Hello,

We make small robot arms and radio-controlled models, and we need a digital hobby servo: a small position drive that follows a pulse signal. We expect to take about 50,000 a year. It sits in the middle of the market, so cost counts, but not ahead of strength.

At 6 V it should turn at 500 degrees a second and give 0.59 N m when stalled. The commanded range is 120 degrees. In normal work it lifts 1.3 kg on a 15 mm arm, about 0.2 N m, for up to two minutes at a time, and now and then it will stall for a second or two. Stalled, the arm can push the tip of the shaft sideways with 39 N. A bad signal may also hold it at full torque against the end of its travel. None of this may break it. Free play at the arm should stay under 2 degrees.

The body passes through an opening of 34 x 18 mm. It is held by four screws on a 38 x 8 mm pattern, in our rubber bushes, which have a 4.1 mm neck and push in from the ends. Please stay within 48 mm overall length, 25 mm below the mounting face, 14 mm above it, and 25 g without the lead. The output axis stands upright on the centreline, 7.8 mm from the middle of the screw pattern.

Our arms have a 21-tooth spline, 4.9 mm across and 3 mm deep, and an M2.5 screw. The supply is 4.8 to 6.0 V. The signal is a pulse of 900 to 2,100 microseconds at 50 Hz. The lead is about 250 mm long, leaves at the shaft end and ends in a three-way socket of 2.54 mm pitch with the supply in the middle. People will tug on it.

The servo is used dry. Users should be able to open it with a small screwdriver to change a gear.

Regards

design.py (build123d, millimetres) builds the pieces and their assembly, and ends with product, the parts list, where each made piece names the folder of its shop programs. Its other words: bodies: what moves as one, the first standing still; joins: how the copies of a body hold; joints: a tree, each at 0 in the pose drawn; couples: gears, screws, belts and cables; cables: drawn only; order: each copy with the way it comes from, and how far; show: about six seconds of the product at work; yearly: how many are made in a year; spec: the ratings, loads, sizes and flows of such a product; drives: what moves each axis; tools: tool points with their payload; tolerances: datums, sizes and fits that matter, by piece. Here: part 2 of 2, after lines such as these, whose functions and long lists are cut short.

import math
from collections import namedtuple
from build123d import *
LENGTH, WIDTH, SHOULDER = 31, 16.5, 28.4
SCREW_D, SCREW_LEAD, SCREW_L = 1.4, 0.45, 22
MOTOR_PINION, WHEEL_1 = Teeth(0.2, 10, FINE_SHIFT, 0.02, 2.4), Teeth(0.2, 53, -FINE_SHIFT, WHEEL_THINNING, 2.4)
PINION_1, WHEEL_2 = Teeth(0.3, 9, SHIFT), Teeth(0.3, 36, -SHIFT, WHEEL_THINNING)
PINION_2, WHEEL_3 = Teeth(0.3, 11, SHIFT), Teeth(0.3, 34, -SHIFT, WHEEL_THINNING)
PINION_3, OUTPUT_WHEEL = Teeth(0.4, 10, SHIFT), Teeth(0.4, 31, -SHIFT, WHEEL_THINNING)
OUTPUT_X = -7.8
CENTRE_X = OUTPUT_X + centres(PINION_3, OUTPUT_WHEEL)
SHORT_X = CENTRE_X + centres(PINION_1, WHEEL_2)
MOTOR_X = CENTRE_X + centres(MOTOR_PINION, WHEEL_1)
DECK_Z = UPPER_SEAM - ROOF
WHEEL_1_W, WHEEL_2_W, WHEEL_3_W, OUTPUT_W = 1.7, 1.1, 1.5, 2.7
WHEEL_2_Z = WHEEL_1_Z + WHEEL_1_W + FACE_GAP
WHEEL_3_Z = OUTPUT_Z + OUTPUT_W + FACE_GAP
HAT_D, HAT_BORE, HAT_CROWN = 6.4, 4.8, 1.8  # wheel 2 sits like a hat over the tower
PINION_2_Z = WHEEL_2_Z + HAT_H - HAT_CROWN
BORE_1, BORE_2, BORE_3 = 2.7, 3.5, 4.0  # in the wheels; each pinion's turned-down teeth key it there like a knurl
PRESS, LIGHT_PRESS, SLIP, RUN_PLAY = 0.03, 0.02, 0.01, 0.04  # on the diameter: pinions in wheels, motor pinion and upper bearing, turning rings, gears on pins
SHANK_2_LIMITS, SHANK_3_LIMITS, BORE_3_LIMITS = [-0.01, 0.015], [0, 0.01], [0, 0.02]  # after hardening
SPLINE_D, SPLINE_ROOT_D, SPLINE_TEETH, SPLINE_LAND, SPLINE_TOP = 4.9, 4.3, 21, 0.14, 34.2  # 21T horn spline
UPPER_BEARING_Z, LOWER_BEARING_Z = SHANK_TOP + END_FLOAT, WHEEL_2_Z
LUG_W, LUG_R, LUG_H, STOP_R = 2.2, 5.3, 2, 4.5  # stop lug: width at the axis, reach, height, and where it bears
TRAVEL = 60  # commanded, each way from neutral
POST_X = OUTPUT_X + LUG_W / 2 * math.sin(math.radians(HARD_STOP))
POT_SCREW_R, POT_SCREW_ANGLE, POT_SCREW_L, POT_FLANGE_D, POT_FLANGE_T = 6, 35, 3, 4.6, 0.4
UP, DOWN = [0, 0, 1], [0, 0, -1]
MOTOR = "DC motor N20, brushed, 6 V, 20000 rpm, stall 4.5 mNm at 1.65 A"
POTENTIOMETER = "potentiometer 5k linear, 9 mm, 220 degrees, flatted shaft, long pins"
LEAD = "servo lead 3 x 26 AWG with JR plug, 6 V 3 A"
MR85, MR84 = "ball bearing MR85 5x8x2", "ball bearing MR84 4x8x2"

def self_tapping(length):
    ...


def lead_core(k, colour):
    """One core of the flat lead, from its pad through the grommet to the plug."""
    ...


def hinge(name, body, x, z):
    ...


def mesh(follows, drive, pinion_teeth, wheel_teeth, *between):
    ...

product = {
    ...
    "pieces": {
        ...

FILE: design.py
        "Bottom case": {"folder": "bottom_case", "material": "PA6-GF30", "finish": "#2b2b30 plastic"},
        "Label": {"folder": "label", "material": "PET", "finish": "#24222e plastic"},
        "Output gear": {"folder": "output_gear", "material": "stainless steel 420", "finish": "stainless steel"},
        "First wheel": {"folder": "first_wheel", "material": "acetal (POM)", "finish": "white plastic"},
        "First pinion": {"folder": "first_pinion", "material": "alloy steel 42CrMo4", "finish": "steel"},
        "Second wheel": {"folder": "second_wheel", "material": "alloy steel 42CrMo4", "finish": "steel"},
        "Second pinion": {"folder": "second_pinion", "material": "alloy steel 42CrMo4", "finish": "steel"},
        "Third wheel": {"folder": "third_wheel", "material": "alloy steel 42CrMo4", "finish": "steel"},
        "Third pinion": {"folder": "third_pinion", "material": "alloy steel 42CrMo4", "finish": "steel"},
        "Coupler": {"folder": "coupler", "material": "acetal (POM)", "finish": "black plastic"},
        "Grommet": {"folder": "grommet", "material": "TPU", "finish": "black rubber"},
        "Control board": {"folder": "control_board", "material": "FR4", "finish": "green plastic"},
        "Motor": {"bought": MOTOR, "material": "steel", "finish": "zinc steel", "grams": 5},
        "Motor shaft": {"bought": MOTOR, "material": "steel", "finish": "steel", "grams": 0.11},
        "Motor pinion": {"bought": "brass motor pinion, module 0.2, 10 teeth, bore 0.98", "material": "brass C360", "finish": "brass", "grams": 0.04},
        "Potentiometer": {"bought": POTENTIOMETER, "material": "PBT-GF30", "finish": "#1f9a55 plastic", "grams": 0.56},
        "Potentiometer shaft": {"bought": POTENTIOMETER, "material": "steel", "finish": "steel", "grams": 0.15},
        "Upper bearing inner ring": {"bought": MR85, "material": "bearing steel 100Cr6", "finish": "steel", "grams": 0.1},
        "Upper bearing outer ring": {"bought": MR85, "material": "bearing steel 100Cr6", "finish": "steel", "grams": 0.2},
        "Lower bearing inner ring": {"bought": MR84, "material": "bearing steel 100Cr6", "finish": "steel", "grams": 0.08},
        "Lower bearing outer ring": {"bought": MR84, "material": "bearing steel 100Cr6", "finish": "steel", "grams": 0.28},
        "Centre pin": {"bought": "hardened and ground dowel pin 1.5x12", "material": "bearing steel 100Cr6", "finish": "steel", "grams": 0.17},
        "Short pin": {"bought": "hardened and ground dowel pin 1.2x7", "material": "bearing steel 100Cr6", "finish": "steel", "grams": 0.06},
        "Case screw": {"bought": "thread-forming pan head screw 1.4x22, cross recess PH0", "material": "steel", "finish": "nickel", "grams": 0.26, "threads": self_tapping(SCREW_L)},
        "Potentiometer screw": {"bought": "thread-forming flange head screw 1.4x3, cross recess PH0", "material": "steel", "finish": "nickel", "grams": 0.12, "threads": self_tapping(POT_SCREW_L)},
        "Plug": {"bought": LEAD, "material": "PA6", "finish": "black plastic", "grams": 0.2},
        "Plug contact": {"bought": LEAD, "material": "brass C260", "finish": "gold", "grams": 0.08},
    },
    "bodies": {
        "case": ["Middle case-1"],
        "output": ["Output gear-1", "Coupler-1", "Potentiometer shaft-1", "Upper bearing inner ring-1", "Lower bearing outer ring-1"],
        "third gear": ["Third wheel-1", "Third pinion-1"],
        "second gear": ["Second wheel-1", "Second pinion-1"],
        "first gear": ["First wheel-1", "First pinion-1"],
        "rotor": ["Motor shaft-1", "Motor pinion-1"],
    },
    "joins": [
        ["Motor pinion-1", "Motor shaft-1", "press"],
        ["First wheel-1", "First pinion-1", "overmould"],
        ["Second pinion-1", "Second wheel-1", "press"],
        ["Third pinion-1", "Third wheel-1", "press"],
        # The four presses that follow are on crush ribs
        ["Upper bearing outer ring-1", "Top case-1", "press"],
        ["Lower bearing inner ring-1", "Middle case-1", "press"],
        ["Centre pin-1", "Middle case-1", "press"],
        ["Short pin-1", "Middle case-1", "press"],
        ["Motor-1", "Middle case-1", "glue"],
        ["Control board-1", "Motor-1", "solder"],
        ["Control board-1", "Potentiometer-1", "solder"],
        ["Label-1", "Top case-1", "glue"],
    ],
    "joints": [
        {**hinge("output", "output", OUTPUT_X, UPPER_BEARING_Z), "range": [-TRAVEL, TRAVEL]},  # as commanded; unpowered it turns on to HARD_STOP
        hinge("third gear", "third gear", CENTRE_X, WHEEL_3_Z),
        hinge("second gear", "second gear", SHORT_X, PINION_2_Z + HAT_CROWN),
        hinge("first gear", "first gear", CENTRE_X, WHEEL_2_Z),
        hinge("rotor", "rotor", MOTOR_X, DECK_Z),
    ],
    # All teeth, gear bores and thrust faces are greased with PTFE-filled synthetic gear grease (friction 0.1 or less).
    # 3.1 x 3.09 x 4 x 5.3 = 203 : 1; 20000 rpm gives 591 degrees a second without drag, and 500 leaves 15 % of the stall torque for it. 0.59 N m from 4.5 mNm needs 65 %; greased, the train gives about 75 %.
    # Lost motion at the output is 1.5 degrees: 0.7 in the teeth, 0.7 on the pins and 0.1 at the bearings.
    "couples": [
        mesh("third gear", "output", PINION_3, OUTPUT_WHEEL, "Third pinion-1", "Output gear-1"),
        mesh("second gear", "third gear", PINION_2, WHEEL_3, "Second pinion-1", "Third wheel-1"),
        mesh("first gear", "second gear", PINION_1, WHEEL_2, "First pinion-1", "Second wheel-1"),
        mesh("rotor", "first gear", MOTOR_PINION, WHEEL_1, "Motor pinion-1", "First wheel-1"),
    ],
    # The second and third wheels drive their pinions through the press, so every pair has to be tight
    "tolerances": {
        "Second pinion": {"features": [{"at": [0, 0, HAT_CROWN / 2], "d": BORE_2 + PRESS, "size": SHANK_2_LIMITS}]},
        "Third pinion": {"features": [{"at": [0, 0, WHEEL_3_W / 2], "d": BORE_3 + PRESS, "size": SHANK_3_LIMITS}]},
        "Third wheel": {"features": [{"at": [0, 0, WHEEL_3_W / 2], "d": BORE_3, "size": BORE_3_LIMITS}]},
    },
    "drives": [{"joint": "output", "by": ["Motor-1", "Motor shaft-1"], "rated": 0.2, "peak": 0.59, "speed": 500}],
    "tools": [{"on": "Output gear-1", "at": [OUTPUT_X, 0, SPLINE_TOP], "payload_kg": 1.3}],
    # Rail VIN: 4.8 to 6 V from the receiver by the red and black cores (26 AWG), 0.56 A at the rated torque and 1.65 A stalled.
    # Rail 3V3: from regulator U2 on the board, about 5 mA, for controller U1 and the potentiometer.
    # Motor: bridge Q1 to Q4, through its two tags, which are soldered into the board.
    # Potentiometer: its three pins are soldered into the board at RV1, its wiper goes to U1's converter. Command pulse: the white core to U1.
    # There is no brake and no stop input: cutting VIN stops the drive.
    # Duty is intermittent: the rated torque puts 1.1 W into the motor. U1's firmware, which is no part of this design, is to work out
    # the motor's heat from pulse width and speed, and to cut back to 0.33 A after 2 s of stall or 2 minutes at the rated torque.
    "cables": [lead_core(-1, "white"), lead_core(0, "red"), lead_core(1, "black")],
    "order": [
        {"put": ["Middle case-1"]},
        {"put": ["Centre pin-1", "Short pin-1"], "from": UP, "travel": 12},
        {"group": "motor", "steps": [{"put": ["Motor-1", "Motor shaft-1"]}, {"put": ["Motor pinion-1"], "from": UP, "travel": 5}]},
        {"put": ["@motor"], "from": DOWN, "travel": 15},
        {"put": ["Potentiometer-1", "Potentiometer shaft-1"], "from": DOWN, "travel": 20},
        {"put": ["Potentiometer screw-1"], "from": DOWN, "travel": 12},
        # The lead comes with its plug on; the grommet is moulded onto it, and it is soldered to the board on the bench
        {"put": ["Plug-1", "Plug contact-1", "Plug contact-2", "Plug contact-3"], "from": UP, "travel": 6},
        {"put": ["Grommet-1"], "from": DOWN, "travel": 5},
        {"put": ["Control board-1"], "from": DOWN, "travel": 5},
        # The first gear comes to the bench as one part: its wheel is moulded over its pinion
        {"group": "first gear", "steps": [{"put": ["First pinion-1"]}, {"put": ["First wheel-1"], "from": DOWN, "travel": 3}]},
        {"put": ["@first gear"], "from": UP, "travel": 12},
        {"group": "second gear", "steps": [{"put": ["Second wheel-1"]}, {"put": ["Second pinion-1"], "from": UP, "travel": 3}]},
        {"put": ["@second gear"], "from": UP, "travel": 12},
        {"put": ["Lower bearing inner ring-1", "Lower bearing outer ring-1"], "from": UP, "travel": 12},  # pressed by the inner ring
        {"put": ["Coupler-1"], "from": UP, "travel": 6},  # onto the flat of the centred potentiometer, in plain view
        {"put": ["Output gear-1"], "from": UP, "travel": 12},  # its socket finds the coupler 0.9 before its seat meets the bearing
        {"group": "third gear", "steps": [{"put": ["Third wheel-1"]}, {"put": ["Third pinion-1"], "from": DOWN, "travel": 3}]},
        {"put": ["@third gear"], "from": UP, "travel": 14},
        {"group": "lid", "steps": [
            {"put": ["Top case-1"]},
            {"put": ["Upper bearing inner ring-1", "Upper bearing outer ring-1"], "from": DOWN, "travel": 14},  # pressed by the outer ring
        ]},
        {"put": ["@lid"], "from": UP, "travel": 18},  # after pins and teeth are greased
        {"put": ["Bottom case-1"], "from": DOWN, "travel": 12},
        {"put": ["Case screw-1", "Case screw-4", "Case screw-2", "Case screw-3"], "from": UP, "travel": 30},
        {"put": ["Label-1"], "from": UP, "travel": 6},
    ],
    "show": [
        {"move": {"output": TRAVEL}, "seconds": 1.2},
        {"move": {"output": -TRAVEL}, "seconds": 2},
        {"move": {"output": TRAVEL / 2}, "seconds": 1.2},
        {"move": {"output": -TRAVEL / 2}, "seconds": 0.9},
        {"move": {"output": 0}, "seconds": 0.7},
    ],
    "spec": {
        "grams": 21, "size": [None, WIDTH, SPLINE_TOP], "volts": 6, "watts": 9.9,
        "mates": [["Output gear-1", "M2.5"]],
        "loads": [
            {"joint": "output", "newton_metres": 0.59},
            {"on": "Output gear-1", "newtons": 39, "way": [0, 1, 0], "at": [OUTPUT_X, 0, SPLINE_TOP]},  # stalled, on a 15 mm horn
            {"on": "Top case-1", "newtons": 131, "way": [1, 0, 0], "at": [POST_X, STOP_R, WHEEL_3_Z + LUG_H / 2]},  # stalled against a stop
        ],
    },
}
